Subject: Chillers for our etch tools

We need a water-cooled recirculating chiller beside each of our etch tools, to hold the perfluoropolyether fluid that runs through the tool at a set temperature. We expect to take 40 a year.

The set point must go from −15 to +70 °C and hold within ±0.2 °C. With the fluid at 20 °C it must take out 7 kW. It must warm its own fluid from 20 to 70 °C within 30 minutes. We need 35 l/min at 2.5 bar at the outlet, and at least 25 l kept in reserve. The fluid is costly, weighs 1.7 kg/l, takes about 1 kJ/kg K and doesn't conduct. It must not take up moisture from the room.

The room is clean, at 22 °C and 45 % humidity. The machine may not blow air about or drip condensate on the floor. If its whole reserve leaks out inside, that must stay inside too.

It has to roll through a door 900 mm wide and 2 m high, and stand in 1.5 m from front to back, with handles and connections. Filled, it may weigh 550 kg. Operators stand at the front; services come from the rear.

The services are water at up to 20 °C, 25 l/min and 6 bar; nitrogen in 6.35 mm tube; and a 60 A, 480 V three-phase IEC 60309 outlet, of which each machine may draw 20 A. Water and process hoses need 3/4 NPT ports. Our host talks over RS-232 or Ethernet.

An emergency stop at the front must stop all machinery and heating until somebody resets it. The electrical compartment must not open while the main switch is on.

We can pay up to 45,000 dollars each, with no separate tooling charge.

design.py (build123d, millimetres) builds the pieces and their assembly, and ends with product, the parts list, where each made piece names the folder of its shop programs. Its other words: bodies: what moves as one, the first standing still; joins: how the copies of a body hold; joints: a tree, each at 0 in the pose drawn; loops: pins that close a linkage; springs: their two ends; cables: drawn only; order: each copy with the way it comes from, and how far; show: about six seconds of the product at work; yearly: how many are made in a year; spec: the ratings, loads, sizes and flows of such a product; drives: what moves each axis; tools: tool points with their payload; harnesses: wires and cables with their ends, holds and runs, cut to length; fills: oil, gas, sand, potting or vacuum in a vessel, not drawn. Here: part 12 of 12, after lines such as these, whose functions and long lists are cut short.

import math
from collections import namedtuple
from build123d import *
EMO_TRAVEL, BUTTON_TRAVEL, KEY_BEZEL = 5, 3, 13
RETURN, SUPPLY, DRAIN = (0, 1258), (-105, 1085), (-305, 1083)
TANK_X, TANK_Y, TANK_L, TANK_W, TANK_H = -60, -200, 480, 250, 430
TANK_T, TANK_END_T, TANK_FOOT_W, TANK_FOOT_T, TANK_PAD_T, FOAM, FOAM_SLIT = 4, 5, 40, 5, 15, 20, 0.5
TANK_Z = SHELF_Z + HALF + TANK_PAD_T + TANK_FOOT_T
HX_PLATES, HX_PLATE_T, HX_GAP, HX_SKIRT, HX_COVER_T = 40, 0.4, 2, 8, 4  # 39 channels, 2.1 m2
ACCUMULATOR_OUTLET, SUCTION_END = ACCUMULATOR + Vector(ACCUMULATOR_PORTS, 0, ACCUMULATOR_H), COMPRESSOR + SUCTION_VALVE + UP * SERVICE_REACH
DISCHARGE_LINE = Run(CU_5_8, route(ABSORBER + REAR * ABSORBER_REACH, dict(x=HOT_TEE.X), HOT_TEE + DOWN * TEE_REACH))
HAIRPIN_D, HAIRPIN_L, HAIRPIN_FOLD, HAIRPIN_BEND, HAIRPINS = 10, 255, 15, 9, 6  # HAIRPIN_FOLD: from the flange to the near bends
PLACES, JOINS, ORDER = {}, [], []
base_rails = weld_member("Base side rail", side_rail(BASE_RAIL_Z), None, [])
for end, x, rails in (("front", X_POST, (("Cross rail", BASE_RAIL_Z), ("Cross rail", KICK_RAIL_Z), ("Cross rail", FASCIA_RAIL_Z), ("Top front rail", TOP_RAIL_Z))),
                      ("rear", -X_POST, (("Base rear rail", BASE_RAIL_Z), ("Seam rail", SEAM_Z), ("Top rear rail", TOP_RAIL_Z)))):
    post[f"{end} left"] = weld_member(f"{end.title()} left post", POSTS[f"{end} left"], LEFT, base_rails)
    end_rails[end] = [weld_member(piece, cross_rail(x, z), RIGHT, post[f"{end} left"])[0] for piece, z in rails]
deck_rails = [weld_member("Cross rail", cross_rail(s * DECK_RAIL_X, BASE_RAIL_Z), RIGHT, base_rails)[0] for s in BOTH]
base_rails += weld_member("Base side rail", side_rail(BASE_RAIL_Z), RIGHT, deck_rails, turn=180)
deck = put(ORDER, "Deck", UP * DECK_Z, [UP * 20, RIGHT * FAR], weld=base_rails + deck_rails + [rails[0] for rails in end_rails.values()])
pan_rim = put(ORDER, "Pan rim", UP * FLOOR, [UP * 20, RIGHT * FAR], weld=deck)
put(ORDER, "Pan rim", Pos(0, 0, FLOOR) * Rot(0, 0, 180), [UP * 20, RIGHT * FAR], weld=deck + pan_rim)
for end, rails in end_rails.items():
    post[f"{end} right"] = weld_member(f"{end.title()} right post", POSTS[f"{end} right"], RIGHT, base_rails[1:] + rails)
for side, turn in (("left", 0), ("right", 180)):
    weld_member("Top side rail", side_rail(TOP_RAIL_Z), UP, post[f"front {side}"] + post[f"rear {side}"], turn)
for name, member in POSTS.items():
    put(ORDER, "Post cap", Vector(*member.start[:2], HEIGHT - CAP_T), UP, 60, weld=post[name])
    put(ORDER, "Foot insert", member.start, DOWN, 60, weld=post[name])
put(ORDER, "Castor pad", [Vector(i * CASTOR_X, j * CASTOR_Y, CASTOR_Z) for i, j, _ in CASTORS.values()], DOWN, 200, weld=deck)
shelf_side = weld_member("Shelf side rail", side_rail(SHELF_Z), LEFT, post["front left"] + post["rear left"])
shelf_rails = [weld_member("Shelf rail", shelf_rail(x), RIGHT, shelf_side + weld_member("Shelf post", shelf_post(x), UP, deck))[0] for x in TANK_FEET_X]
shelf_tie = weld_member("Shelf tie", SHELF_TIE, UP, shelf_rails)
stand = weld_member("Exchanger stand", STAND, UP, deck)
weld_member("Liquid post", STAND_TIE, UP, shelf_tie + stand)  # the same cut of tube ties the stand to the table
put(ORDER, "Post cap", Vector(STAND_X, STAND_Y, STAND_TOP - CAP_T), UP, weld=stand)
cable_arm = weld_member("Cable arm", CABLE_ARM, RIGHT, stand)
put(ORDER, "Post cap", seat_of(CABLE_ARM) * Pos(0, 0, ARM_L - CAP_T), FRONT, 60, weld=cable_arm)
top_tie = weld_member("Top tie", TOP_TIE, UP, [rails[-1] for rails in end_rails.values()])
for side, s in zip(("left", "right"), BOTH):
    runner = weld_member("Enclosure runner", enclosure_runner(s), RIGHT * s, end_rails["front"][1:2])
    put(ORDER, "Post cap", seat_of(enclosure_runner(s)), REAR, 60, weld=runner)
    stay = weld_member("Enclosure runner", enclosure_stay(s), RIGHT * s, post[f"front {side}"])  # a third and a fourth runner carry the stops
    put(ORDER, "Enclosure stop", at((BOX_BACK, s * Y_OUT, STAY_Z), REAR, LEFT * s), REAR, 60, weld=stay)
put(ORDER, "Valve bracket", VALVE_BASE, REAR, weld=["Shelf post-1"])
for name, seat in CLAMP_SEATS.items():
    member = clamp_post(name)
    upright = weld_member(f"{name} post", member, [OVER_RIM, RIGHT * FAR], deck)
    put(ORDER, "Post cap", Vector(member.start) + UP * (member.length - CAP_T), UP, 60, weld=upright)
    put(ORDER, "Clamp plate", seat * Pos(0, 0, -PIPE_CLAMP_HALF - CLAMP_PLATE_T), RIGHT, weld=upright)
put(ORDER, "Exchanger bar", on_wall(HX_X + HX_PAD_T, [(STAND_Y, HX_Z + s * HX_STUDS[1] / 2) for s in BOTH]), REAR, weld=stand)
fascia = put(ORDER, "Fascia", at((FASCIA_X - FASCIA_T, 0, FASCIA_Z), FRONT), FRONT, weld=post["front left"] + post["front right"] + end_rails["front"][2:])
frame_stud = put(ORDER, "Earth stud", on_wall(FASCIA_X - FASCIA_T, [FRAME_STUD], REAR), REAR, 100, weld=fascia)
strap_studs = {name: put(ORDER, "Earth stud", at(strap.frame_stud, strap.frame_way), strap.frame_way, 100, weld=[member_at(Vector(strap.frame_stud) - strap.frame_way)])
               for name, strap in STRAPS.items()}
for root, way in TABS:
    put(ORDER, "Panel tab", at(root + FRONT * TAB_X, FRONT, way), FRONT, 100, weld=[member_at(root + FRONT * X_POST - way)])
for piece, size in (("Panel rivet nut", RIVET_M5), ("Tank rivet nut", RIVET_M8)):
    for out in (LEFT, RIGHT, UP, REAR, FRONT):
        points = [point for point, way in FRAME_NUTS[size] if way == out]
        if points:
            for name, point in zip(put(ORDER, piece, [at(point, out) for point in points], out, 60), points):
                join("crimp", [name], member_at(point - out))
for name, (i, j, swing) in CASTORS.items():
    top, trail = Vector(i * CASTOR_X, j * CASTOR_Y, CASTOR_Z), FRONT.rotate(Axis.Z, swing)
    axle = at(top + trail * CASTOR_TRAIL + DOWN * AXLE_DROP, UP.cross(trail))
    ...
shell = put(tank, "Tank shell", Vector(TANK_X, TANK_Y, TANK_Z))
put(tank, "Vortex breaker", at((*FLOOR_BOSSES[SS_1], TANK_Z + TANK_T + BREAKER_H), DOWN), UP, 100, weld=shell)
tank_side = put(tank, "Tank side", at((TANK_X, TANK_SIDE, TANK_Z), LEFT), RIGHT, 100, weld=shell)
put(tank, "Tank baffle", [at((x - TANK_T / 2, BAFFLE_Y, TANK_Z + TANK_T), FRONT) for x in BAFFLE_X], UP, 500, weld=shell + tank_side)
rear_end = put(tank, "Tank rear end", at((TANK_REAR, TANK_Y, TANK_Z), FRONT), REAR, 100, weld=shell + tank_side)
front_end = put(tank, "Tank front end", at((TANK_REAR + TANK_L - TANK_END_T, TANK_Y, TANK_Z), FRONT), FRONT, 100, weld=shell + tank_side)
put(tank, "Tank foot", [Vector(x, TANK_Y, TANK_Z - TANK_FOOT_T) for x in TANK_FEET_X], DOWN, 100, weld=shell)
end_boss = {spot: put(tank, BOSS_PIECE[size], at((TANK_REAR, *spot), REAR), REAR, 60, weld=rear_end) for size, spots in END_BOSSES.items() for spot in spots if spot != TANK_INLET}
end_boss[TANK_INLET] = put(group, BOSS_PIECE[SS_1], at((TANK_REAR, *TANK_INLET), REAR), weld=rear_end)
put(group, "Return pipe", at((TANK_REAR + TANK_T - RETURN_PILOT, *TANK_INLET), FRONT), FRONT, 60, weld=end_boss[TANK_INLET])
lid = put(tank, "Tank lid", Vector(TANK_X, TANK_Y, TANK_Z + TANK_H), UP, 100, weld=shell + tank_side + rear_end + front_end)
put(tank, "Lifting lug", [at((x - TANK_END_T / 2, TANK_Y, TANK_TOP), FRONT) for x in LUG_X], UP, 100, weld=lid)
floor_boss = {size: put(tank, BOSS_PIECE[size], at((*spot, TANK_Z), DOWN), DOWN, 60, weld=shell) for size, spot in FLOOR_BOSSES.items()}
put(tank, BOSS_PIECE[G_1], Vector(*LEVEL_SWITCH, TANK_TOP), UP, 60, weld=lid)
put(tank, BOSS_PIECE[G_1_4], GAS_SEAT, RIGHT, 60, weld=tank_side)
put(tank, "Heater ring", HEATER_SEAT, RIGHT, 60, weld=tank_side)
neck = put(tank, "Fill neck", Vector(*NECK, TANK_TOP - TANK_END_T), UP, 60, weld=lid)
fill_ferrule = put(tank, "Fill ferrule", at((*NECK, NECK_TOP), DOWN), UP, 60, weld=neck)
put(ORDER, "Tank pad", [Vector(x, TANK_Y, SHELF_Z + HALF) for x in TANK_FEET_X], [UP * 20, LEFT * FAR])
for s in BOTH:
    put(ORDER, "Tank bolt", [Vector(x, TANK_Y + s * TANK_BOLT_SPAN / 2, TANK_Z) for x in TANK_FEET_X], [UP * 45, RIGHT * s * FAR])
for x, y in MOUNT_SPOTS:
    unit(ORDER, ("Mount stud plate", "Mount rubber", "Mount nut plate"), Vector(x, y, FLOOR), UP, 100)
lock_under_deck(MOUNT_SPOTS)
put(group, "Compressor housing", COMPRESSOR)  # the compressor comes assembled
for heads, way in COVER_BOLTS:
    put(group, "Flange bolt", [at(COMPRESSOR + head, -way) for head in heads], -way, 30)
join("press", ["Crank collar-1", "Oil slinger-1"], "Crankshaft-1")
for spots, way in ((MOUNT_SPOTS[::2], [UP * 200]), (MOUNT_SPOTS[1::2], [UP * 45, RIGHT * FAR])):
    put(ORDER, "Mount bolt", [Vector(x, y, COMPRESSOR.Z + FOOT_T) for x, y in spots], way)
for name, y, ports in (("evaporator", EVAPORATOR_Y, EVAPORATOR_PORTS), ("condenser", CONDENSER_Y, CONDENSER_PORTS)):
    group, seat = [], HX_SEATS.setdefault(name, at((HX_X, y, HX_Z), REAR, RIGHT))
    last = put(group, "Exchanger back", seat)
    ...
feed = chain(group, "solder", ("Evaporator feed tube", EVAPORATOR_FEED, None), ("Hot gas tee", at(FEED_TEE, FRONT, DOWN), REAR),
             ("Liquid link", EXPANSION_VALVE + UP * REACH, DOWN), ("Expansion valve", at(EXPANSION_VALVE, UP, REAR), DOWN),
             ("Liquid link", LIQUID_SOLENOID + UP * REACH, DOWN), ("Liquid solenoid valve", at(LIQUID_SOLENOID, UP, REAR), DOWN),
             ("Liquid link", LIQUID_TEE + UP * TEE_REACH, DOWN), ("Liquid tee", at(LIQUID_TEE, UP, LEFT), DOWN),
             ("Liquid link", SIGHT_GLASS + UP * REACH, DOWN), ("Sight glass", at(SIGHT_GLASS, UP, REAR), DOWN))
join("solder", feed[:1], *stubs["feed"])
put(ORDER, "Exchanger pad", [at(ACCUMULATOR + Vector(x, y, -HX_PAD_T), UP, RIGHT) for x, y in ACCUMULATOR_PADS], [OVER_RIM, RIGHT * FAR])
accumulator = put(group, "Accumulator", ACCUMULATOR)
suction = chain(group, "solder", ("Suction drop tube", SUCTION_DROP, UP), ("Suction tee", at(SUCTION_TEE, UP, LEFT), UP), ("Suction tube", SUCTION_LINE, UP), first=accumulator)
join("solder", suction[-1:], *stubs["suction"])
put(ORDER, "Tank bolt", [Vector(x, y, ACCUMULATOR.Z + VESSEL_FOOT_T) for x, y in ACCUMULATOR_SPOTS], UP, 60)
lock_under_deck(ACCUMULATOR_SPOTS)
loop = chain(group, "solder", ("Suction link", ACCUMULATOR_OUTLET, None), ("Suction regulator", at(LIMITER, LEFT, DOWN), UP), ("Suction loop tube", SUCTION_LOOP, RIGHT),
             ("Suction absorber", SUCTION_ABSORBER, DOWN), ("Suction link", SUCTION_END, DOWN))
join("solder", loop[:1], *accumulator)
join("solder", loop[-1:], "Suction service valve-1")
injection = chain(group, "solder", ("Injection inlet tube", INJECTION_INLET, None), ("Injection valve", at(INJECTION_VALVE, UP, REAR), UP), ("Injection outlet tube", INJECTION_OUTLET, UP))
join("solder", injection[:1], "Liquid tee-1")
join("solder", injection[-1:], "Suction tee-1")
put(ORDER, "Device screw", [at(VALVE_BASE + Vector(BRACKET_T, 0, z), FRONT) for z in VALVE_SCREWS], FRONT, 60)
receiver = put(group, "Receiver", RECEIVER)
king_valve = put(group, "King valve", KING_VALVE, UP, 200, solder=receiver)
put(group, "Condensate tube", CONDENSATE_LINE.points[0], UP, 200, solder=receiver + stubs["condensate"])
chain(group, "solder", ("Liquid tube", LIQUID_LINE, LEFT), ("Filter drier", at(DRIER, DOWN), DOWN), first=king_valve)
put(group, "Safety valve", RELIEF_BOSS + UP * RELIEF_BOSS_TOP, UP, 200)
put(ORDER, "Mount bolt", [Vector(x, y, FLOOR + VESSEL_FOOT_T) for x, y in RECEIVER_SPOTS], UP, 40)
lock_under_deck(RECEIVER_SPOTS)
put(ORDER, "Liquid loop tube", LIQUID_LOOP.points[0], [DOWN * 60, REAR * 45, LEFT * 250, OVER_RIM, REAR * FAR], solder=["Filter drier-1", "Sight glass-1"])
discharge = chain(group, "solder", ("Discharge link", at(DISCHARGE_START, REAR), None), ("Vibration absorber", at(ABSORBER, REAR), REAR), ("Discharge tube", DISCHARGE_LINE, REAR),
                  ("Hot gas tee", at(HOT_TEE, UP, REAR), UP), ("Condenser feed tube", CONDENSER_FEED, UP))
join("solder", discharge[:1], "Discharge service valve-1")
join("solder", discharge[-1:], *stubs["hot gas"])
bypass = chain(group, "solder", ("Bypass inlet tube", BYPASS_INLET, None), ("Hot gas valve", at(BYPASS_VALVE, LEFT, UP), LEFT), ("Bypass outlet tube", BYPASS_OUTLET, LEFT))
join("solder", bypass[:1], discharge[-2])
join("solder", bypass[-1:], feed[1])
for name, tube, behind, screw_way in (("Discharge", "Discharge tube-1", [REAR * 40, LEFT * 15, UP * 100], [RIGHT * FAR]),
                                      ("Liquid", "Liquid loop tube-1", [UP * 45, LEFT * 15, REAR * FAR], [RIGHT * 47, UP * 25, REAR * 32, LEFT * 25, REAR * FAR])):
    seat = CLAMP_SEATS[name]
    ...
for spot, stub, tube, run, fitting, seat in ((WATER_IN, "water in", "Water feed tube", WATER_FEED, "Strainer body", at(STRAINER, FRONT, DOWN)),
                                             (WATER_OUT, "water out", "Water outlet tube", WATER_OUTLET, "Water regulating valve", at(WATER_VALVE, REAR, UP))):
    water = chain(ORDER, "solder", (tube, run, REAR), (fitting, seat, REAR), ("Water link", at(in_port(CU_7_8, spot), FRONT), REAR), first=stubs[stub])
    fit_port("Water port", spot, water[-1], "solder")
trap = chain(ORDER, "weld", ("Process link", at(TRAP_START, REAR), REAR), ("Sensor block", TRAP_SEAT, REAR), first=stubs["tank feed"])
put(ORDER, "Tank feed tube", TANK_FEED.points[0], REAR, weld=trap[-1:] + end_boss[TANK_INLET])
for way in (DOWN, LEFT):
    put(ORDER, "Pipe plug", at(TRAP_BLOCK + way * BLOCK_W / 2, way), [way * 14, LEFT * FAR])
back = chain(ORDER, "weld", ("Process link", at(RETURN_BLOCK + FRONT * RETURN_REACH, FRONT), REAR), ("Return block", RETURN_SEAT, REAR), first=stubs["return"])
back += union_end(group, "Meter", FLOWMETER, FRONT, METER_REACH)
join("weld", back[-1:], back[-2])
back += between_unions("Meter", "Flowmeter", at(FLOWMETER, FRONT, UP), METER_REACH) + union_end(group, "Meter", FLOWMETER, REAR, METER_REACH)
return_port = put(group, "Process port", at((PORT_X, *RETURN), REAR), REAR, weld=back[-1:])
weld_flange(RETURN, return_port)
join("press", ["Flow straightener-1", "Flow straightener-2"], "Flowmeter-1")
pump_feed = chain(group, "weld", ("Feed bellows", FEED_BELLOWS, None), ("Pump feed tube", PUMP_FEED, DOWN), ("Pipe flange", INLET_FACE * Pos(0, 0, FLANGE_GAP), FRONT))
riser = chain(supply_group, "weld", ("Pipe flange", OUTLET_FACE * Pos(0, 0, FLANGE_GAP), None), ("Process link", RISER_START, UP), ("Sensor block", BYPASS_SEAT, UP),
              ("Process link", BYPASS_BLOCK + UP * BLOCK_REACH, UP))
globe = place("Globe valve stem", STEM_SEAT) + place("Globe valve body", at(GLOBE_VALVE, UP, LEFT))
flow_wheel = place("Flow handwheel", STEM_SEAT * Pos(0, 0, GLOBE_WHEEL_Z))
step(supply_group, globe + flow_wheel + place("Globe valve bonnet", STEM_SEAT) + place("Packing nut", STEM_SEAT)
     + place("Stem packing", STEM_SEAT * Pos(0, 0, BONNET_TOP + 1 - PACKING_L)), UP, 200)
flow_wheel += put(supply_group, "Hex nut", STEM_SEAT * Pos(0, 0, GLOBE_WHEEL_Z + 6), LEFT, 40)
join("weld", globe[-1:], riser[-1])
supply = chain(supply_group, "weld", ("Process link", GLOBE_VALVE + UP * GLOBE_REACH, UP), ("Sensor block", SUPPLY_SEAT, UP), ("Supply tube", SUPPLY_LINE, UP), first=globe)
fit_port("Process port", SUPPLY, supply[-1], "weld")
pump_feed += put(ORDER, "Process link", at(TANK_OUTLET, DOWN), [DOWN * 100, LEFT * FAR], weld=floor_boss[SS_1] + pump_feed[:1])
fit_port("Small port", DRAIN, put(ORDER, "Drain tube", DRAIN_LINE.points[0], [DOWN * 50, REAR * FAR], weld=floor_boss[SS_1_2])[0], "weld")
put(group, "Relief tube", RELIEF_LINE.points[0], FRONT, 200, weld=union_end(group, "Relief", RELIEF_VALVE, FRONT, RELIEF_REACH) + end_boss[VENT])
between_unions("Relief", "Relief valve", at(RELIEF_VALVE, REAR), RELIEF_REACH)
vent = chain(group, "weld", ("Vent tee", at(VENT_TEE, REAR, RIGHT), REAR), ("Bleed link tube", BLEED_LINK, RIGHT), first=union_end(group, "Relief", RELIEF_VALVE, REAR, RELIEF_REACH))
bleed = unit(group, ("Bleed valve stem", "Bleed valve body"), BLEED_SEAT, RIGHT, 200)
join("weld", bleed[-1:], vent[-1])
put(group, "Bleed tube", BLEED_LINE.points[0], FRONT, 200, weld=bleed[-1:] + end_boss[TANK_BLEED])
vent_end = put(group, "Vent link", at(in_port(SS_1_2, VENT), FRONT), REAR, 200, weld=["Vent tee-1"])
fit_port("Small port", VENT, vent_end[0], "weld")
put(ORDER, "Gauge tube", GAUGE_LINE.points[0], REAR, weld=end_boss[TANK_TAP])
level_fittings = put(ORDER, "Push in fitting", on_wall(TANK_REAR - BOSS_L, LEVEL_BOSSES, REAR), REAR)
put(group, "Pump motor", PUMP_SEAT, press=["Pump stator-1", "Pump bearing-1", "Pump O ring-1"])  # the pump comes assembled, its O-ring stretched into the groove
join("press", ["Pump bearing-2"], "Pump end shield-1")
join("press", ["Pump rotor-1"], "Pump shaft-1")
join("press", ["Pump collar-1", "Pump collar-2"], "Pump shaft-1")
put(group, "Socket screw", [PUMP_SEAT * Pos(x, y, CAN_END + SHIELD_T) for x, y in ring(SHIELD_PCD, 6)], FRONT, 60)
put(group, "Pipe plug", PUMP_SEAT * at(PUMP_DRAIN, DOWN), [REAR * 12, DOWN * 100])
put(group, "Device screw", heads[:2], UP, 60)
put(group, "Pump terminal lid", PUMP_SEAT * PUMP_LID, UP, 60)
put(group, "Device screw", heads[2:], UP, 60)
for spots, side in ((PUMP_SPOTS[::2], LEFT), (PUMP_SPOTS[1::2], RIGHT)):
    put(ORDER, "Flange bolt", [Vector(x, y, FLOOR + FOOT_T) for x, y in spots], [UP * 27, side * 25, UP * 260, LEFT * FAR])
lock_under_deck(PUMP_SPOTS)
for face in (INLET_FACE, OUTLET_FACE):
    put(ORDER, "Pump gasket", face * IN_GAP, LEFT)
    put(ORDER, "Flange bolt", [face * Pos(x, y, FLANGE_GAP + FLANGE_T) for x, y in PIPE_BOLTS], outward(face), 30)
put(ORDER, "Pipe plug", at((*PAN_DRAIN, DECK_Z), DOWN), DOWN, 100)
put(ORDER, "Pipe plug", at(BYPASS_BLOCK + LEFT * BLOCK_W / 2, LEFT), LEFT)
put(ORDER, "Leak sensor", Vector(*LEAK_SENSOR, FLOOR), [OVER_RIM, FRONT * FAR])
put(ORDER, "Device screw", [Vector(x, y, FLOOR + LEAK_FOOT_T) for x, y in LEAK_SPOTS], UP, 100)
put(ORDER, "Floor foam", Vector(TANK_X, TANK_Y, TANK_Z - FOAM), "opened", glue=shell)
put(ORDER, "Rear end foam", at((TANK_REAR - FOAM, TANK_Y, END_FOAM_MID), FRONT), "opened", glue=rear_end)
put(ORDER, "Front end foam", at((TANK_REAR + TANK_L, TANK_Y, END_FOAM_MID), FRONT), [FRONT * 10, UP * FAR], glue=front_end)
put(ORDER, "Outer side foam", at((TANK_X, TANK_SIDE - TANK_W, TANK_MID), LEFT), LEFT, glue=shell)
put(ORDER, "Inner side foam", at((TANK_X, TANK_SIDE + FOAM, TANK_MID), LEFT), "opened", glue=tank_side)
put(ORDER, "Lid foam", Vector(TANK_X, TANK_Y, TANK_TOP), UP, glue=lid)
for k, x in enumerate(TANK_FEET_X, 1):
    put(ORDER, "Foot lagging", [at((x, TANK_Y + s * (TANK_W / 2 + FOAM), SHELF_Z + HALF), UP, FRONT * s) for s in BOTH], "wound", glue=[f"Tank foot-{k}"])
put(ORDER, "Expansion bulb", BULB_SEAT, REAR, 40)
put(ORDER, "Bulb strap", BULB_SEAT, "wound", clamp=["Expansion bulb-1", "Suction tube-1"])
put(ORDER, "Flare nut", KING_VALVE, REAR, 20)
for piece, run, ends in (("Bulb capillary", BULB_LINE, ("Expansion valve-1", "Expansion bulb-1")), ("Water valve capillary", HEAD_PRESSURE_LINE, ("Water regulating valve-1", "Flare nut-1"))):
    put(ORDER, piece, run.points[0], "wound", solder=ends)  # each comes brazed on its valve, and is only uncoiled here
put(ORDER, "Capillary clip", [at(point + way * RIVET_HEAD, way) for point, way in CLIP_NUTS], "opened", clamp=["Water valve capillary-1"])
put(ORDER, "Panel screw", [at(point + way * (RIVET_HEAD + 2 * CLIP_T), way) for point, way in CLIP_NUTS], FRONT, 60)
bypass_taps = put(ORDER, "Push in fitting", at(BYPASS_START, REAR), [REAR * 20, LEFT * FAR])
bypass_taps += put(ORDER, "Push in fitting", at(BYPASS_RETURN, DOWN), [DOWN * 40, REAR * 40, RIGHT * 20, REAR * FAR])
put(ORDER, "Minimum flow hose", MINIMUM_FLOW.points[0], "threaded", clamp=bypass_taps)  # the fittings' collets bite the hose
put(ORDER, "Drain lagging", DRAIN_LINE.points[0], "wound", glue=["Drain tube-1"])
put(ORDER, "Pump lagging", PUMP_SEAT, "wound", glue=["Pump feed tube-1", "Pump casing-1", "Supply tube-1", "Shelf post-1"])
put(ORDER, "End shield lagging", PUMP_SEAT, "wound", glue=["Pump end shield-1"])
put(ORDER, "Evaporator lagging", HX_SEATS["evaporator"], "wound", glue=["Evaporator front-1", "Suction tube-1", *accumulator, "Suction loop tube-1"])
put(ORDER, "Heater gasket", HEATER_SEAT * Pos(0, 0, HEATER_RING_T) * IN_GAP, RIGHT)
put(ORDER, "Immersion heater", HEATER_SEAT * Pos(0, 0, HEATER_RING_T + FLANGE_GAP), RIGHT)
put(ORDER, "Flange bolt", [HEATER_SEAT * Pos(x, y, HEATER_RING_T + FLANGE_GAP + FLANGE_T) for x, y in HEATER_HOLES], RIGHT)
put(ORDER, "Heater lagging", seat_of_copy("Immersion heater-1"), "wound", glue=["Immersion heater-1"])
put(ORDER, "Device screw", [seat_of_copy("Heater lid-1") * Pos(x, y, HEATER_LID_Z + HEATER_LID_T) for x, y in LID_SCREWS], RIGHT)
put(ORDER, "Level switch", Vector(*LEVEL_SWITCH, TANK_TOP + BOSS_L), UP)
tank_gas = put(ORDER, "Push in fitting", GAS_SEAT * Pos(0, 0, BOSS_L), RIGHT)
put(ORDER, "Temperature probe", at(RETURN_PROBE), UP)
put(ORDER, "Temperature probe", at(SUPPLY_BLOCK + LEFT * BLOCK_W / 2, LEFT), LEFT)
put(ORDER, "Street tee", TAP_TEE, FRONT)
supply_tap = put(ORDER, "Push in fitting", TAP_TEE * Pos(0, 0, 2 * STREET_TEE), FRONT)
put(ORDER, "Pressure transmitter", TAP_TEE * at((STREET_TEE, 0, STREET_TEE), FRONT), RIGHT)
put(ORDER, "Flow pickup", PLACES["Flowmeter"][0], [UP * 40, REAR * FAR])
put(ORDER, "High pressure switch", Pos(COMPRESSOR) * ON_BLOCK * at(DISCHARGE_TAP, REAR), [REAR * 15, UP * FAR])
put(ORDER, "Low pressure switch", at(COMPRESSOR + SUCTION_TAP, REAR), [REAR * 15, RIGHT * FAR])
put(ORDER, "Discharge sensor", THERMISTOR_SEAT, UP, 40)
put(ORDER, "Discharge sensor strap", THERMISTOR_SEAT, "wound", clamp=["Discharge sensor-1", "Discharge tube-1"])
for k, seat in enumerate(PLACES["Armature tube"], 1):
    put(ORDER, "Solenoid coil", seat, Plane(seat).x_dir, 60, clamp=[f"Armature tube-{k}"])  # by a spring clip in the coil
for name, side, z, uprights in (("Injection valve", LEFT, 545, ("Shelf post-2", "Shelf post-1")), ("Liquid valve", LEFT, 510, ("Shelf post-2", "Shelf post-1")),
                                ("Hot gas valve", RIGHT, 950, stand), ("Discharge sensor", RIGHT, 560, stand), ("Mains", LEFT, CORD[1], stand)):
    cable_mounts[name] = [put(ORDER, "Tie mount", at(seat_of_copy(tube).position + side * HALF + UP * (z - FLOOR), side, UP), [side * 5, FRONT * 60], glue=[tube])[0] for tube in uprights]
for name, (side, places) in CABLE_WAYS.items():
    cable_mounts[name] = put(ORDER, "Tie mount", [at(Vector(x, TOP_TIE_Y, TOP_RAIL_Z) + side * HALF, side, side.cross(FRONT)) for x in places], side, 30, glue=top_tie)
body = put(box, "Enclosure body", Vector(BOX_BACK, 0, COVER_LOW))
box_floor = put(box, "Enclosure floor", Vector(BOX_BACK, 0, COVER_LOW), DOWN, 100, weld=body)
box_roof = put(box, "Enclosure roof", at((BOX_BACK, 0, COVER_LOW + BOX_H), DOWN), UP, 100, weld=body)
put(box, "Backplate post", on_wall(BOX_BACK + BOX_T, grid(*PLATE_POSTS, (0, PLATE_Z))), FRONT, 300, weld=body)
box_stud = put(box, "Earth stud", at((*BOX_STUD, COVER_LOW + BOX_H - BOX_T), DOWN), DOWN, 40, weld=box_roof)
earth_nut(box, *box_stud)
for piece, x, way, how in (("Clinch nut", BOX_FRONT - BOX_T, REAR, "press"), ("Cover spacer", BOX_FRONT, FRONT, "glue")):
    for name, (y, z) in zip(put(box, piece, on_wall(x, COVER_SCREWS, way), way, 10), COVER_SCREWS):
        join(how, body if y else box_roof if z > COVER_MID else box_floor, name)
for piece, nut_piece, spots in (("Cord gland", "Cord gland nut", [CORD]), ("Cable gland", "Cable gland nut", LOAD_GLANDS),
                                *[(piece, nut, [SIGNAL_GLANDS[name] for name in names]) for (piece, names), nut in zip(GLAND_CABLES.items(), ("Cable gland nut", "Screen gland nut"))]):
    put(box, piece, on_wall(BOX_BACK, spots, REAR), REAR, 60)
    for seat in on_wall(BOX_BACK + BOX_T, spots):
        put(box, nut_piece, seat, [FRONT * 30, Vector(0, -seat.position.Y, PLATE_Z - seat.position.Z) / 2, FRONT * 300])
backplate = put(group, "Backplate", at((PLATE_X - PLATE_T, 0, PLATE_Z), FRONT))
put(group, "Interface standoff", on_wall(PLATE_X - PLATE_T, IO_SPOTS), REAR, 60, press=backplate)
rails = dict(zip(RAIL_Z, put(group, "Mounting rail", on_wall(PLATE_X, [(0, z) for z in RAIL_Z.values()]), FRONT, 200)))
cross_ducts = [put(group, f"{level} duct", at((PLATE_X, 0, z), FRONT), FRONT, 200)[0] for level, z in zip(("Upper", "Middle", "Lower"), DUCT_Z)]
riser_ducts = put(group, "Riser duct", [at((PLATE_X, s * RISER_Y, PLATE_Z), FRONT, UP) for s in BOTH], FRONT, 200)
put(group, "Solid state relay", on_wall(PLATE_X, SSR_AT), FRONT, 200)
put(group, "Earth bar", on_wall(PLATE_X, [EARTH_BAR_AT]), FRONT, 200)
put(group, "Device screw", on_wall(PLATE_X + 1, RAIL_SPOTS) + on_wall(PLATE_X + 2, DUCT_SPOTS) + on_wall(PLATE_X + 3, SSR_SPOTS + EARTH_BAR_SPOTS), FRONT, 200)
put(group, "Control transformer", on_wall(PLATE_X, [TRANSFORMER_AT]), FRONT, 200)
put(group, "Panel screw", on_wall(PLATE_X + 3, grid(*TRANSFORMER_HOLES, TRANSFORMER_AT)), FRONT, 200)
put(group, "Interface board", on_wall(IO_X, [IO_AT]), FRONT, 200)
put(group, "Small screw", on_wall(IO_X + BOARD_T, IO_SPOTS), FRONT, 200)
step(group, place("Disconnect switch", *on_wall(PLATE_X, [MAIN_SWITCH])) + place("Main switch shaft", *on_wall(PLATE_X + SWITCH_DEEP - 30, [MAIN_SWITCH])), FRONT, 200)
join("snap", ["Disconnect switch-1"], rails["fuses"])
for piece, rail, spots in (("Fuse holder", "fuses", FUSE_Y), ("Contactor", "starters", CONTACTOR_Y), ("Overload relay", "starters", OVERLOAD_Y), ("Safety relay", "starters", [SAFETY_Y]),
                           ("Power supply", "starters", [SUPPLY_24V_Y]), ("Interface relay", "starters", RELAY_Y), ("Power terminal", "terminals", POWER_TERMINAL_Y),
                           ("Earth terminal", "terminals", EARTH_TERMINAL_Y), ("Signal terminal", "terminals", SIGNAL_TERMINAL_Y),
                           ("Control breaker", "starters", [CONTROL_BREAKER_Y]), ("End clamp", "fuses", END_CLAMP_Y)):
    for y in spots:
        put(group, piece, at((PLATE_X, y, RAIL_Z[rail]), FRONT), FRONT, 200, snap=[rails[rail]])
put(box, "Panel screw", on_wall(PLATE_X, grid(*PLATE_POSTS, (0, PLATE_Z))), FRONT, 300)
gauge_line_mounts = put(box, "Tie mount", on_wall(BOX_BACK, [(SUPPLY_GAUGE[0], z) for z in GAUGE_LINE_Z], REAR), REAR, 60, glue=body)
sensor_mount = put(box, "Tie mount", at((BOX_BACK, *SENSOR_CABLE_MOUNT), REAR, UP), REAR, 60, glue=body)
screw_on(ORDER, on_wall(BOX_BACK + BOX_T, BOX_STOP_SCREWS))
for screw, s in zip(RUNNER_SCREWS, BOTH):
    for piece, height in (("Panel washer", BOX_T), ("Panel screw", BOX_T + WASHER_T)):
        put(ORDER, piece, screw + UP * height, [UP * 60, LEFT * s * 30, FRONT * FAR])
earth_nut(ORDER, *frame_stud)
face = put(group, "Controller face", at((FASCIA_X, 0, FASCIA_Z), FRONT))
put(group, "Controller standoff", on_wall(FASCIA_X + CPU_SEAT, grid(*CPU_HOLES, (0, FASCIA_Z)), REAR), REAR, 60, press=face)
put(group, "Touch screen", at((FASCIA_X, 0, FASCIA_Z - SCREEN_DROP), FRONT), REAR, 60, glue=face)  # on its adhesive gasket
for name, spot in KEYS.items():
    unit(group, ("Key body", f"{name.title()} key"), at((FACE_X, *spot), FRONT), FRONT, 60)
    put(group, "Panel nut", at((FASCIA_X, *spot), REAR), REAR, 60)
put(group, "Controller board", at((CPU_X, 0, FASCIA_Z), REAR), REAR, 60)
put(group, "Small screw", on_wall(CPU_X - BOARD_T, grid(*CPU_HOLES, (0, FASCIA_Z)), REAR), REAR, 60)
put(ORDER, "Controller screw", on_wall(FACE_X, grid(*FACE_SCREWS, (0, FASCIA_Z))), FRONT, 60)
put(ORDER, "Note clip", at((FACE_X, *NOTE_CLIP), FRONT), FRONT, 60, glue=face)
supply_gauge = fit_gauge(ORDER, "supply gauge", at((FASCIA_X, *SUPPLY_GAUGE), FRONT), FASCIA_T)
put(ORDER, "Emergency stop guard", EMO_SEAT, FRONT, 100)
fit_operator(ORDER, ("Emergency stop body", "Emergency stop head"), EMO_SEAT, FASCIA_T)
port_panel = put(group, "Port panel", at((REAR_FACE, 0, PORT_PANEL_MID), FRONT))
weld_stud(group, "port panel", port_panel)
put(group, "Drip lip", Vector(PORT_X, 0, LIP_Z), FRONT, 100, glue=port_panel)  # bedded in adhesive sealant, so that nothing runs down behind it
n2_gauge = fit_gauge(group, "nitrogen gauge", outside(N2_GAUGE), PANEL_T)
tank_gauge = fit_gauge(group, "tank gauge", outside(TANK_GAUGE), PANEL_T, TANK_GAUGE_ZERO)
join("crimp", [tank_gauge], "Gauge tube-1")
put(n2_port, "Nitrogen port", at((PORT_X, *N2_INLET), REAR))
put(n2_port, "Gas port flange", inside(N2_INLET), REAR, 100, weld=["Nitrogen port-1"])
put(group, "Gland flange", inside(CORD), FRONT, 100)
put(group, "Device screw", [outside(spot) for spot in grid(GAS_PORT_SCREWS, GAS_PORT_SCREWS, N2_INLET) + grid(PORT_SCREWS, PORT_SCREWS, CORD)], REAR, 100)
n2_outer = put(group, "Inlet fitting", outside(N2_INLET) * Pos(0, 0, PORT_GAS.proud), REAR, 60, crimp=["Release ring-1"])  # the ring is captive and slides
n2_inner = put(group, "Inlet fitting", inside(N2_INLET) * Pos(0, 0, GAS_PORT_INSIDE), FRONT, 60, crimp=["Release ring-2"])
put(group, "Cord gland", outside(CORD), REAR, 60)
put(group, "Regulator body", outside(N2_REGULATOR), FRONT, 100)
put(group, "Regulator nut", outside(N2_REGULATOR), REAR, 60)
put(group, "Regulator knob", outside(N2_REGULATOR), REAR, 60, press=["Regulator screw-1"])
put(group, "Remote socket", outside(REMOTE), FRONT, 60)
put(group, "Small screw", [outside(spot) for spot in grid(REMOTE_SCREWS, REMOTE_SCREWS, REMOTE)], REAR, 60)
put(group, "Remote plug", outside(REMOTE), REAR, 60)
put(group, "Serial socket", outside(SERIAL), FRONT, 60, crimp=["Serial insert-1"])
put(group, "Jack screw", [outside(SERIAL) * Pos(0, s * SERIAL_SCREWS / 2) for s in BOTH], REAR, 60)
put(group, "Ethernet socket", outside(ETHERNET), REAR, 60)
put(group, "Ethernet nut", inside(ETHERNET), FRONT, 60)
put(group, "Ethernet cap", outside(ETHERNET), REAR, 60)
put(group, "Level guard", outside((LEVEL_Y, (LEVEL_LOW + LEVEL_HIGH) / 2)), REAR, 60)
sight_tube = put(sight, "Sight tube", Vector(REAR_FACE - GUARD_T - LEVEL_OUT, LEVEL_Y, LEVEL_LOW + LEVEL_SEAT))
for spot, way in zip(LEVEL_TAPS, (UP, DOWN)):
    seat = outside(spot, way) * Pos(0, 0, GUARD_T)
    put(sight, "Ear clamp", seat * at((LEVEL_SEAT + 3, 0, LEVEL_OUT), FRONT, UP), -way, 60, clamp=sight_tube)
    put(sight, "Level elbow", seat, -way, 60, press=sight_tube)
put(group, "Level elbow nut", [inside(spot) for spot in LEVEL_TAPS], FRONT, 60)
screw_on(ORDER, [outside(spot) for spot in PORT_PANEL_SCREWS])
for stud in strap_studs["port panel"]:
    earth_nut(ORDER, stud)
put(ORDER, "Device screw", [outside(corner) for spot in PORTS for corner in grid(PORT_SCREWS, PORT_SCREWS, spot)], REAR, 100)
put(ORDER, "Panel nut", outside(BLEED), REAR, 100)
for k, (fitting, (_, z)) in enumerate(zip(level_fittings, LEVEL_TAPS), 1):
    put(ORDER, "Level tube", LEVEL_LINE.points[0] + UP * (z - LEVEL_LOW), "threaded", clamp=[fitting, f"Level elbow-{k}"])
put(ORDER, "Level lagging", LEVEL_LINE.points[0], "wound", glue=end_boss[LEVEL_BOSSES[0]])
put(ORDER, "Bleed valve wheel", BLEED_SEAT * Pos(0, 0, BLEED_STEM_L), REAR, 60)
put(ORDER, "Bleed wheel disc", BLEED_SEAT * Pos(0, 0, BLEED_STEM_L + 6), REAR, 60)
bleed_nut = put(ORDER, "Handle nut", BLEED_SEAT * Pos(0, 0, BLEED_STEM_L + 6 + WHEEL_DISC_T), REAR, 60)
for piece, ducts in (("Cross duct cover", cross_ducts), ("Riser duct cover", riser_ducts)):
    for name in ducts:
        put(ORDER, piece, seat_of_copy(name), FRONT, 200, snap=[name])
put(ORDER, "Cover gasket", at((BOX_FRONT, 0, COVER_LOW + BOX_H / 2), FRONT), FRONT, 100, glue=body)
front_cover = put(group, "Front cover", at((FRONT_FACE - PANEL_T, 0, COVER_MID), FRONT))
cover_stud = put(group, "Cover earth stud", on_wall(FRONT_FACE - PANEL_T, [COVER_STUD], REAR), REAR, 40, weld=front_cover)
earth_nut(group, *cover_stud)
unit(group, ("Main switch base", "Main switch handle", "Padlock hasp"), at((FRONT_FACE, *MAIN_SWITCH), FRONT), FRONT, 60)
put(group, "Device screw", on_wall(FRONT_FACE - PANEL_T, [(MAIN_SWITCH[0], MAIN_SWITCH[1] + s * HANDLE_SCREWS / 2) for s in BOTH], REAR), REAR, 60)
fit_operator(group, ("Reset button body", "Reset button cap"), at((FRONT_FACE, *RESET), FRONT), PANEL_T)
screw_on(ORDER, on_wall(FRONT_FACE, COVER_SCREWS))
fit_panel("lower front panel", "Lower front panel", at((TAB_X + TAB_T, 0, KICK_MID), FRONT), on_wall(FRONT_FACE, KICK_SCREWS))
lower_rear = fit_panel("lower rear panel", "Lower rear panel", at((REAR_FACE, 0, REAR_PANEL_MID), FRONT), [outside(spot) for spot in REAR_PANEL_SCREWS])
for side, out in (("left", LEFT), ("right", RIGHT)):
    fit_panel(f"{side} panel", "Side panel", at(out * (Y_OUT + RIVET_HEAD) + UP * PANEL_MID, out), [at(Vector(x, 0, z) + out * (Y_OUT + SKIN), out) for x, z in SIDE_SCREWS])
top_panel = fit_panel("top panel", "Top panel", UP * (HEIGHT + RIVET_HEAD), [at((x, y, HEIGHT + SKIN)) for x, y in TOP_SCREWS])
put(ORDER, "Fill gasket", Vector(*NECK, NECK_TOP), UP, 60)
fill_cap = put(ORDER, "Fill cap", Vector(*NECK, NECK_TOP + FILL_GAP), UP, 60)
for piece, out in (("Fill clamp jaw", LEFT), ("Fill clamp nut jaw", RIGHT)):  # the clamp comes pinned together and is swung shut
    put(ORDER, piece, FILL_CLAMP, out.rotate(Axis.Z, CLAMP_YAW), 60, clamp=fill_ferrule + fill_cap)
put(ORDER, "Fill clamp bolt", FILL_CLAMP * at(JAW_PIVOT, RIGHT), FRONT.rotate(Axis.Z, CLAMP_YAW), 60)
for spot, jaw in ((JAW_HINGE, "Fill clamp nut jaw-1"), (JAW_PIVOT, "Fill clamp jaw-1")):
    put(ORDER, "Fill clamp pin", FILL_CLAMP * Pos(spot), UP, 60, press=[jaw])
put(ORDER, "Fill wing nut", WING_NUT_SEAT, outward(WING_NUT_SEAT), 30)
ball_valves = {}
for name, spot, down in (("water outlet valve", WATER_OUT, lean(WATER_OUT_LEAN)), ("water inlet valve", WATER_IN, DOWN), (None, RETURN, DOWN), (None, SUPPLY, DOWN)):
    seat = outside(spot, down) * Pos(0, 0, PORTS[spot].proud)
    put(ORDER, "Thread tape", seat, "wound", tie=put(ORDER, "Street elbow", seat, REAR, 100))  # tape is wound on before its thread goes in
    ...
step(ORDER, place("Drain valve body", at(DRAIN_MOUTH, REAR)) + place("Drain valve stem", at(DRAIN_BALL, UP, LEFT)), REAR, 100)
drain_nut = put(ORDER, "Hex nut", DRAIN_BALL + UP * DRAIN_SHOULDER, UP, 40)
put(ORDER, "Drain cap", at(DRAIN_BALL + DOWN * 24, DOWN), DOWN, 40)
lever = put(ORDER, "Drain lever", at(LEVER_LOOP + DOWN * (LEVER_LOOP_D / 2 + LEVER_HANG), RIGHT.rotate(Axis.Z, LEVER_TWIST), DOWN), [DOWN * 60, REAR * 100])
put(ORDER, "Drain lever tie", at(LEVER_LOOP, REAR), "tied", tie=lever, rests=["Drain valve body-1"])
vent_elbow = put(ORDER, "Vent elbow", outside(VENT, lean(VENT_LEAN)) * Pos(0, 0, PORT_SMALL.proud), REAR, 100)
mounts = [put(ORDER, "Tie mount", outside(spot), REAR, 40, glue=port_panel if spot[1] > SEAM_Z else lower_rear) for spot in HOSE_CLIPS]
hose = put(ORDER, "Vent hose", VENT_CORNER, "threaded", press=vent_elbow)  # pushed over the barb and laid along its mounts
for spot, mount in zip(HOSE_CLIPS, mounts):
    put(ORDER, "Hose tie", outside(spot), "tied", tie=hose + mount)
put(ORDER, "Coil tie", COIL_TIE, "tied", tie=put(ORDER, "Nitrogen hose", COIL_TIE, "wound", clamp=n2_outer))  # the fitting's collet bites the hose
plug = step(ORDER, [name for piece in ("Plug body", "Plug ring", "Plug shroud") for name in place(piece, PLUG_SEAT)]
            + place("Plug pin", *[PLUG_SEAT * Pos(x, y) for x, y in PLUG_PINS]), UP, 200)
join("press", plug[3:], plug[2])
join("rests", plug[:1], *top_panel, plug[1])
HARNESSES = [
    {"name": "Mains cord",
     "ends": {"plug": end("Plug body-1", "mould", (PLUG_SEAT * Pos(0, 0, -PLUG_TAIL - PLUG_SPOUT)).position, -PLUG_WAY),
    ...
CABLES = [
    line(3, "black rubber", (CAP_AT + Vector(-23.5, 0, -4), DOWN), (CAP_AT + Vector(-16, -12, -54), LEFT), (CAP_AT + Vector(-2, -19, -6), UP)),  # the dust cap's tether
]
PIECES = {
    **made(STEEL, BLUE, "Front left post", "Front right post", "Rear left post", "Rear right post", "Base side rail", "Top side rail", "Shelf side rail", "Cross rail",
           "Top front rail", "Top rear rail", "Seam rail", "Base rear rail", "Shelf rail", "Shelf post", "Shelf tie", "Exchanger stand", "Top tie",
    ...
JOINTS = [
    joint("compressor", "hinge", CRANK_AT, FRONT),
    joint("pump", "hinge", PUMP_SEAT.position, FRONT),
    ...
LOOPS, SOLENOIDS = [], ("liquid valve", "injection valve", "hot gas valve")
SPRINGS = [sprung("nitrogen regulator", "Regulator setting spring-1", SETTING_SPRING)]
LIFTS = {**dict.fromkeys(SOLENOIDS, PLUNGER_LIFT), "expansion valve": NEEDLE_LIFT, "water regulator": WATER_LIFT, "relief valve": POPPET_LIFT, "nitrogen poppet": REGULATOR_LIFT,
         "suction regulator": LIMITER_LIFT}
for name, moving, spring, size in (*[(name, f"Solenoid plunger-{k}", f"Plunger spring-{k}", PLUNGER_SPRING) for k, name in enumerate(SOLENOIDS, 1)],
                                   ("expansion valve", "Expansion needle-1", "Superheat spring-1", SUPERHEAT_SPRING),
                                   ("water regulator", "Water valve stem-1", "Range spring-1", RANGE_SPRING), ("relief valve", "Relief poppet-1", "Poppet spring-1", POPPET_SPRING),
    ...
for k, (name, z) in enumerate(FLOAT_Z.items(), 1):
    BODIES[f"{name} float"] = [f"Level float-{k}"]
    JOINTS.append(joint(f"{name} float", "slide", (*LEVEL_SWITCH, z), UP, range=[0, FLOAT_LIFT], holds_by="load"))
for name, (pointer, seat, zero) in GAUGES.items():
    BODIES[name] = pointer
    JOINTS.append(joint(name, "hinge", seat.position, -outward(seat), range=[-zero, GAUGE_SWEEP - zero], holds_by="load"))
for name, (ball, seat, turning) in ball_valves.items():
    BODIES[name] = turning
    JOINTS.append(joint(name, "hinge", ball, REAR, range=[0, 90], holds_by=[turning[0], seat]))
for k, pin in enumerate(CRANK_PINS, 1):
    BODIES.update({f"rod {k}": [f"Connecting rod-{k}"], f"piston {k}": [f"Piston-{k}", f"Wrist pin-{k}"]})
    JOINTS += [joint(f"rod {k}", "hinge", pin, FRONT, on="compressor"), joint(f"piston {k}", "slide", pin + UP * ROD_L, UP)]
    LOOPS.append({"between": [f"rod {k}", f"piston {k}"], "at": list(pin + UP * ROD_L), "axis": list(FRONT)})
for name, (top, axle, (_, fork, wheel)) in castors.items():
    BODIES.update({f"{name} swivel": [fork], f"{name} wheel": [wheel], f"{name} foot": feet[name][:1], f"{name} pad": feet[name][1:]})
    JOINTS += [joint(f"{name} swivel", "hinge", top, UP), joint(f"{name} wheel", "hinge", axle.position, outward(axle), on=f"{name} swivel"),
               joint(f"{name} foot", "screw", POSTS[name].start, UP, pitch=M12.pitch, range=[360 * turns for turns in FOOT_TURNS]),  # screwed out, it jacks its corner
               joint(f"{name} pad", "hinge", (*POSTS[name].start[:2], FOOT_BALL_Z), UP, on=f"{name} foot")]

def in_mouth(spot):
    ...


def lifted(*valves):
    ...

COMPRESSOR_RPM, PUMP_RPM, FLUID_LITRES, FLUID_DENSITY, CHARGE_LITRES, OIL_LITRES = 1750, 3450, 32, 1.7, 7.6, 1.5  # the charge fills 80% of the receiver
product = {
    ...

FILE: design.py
    "joins": JOINS,
    "joints": JOINTS,
    "loops": LOOPS,
    "springs": SPRINGS,
    # A plunger is pulled by the coil on its armature tube
    "drives": [{"joint": "compressor", "by": ["Compressor housing-1", "Crankshaft-1"], "rated": 20, "peak": 50, "speed": 6 * COMPRESSOR_RPM, "brake": False},
               {"joint": "pump", "by": ["Pump motor-1", "Pump shaft-1"], "rated": 4.1, "peak": 10, "speed": 6 * PUMP_RPM, "brake": False},
               *[{"joint": name, "by": [f"Armature tube-{k}", f"Solenoid plunger-{k}"], "rated": 25, "peak": 60, "speed": 150, "brake": False} for k, name in enumerate(SOLENOIDS, 1)]],
    "tools": [{"on": "Tank shell-1", "at": [TANK_X, TANK_Y, TANK_Z + TANK_T], "payload_kg": round(FLUID_LITRES * (FLUID_DENSITY - 1))}],
    "fills": [{"in": "Tank shell-1", "of": "coolant (perfluoropolyether)", "litres": FLUID_LITRES}, {"in": "Receiver-1", "of": "refrigerant R-507", "litres": CHARGE_LITRES},
              {"in": "Compressor housing-1", "of": "ester oil", "litres": OIL_LITRES}],
    "harnesses": HARNESSES,
    "cables": CABLES,
    "order": ORDER,
    "show": [{"move": {**dict.fromkeys(ball_valves, 90), "nitrogen regulator": 360, **lifted("nitrogen poppet"), "nitrogen gauge": 145, "tank gauge": 50}, "seconds": 1},
             {"move": {"main switch": 90}, "seconds": 0.8},
             {"move": {"reset": BUTTON_TRAVEL}, "seconds": 0.2}, {"move": {"reset": 0, "start": BUTTON_TRAVEL}, "seconds": 0.2}, {"move": {"start": 0}, "seconds": 0.2},
             {"move": lifted("liquid valve", "expansion valve", "water regulator"), "seconds": 0.2},
             {"move": {"pump": 1440, "flowmeter": 1440, "compressor": 720, "supply gauge": 225}, "seconds": 2, "steady": True},
             {"move": {"liquid valve": 0, **lifted("hot gas valve", "injection valve")}, "seconds": 0.1},
             {"move": {"pump": 2160, "flowmeter": 2160, "compressor": 1080}, "seconds": 1, "steady": True},
             {"move": {"emergency stop": EMO_TRAVEL, **dict.fromkeys(LIFTS, 0)}, "seconds": 0.3}, {"move": {"main switch": 0, "supply gauge": 0}, "seconds": 0.6}],
    "spec": {"grams": 430000, "volts": 480, "watts": 11000, "range_c": [-20, 80], "bar": 3.4, "rpm": COMPRESSOR_RPM,
             "hot": {"Immersion heater-1": 95, "Crankcase heater-1": 60, "Compressor housing-1": 60, "Heater lagging-1": 80,  # the lagging lies on the flange, which is as warm as the fluid
                     **{f"Heater hairpin-{k + 1}": 127 for k in range(HAIRPINS)}},  # their wetted length, in still coolant at 80 C
             "wetted": shell + tank_side + rear_end + front_end + lid + neck + pump_feed + supply + back + ["Tank feed tube-1", "Pump casing-1", "Impeller-1", "Immersion heater-1"],
             "meets": ["perfluoropolyether", "N2"],
             "mates": [["Water port-1", "NPT 3/4"], ["Water port-2", "NPT 3/4"], ["Process port-1", "NPT 3/4"], ["Process port-2", "NPT 3/4"],
                       ["Small port-1", "NPT 1/2"], ["Small port-2", "NPT 1/2"], ["Nitrogen port-1", "NPT 1/4"]],
             "flows": [{"of": "water", "bar": 6.9, "in": list(PLACES["Hose adapter"][1].position), "out": list(PLACES["Hose adapter"][0].position), "bore": HX_GAP,
                        "open": {**dict.fromkeys(ball_valves, 90), **lifted("water regulator")}, "shut": dict.fromkeys(ball_valves, 0)},
                       {"of": "perfluoropolyether", "bar": 3.4, "in": in_mouth(RETURN), "out": in_mouth(SUPPLY), "bore": HX_GAP},
                       {"of": "refrigerant R-507", "bar": 26, "in": list(DISCHARGE_LINE.points[0]), "out": list(SUCTION_END), "bore": 1,
                        "open": lifted("liquid valve", "expansion valve"), "shut": dict.fromkeys(SOLENOIDS, 0)}],
             "loads": [{"in": shell[0], "bar": 0.9}, {"in": "Receiver-1", "bar": 31}, {"in": "Accumulator-1", "bar": 20}]},
}
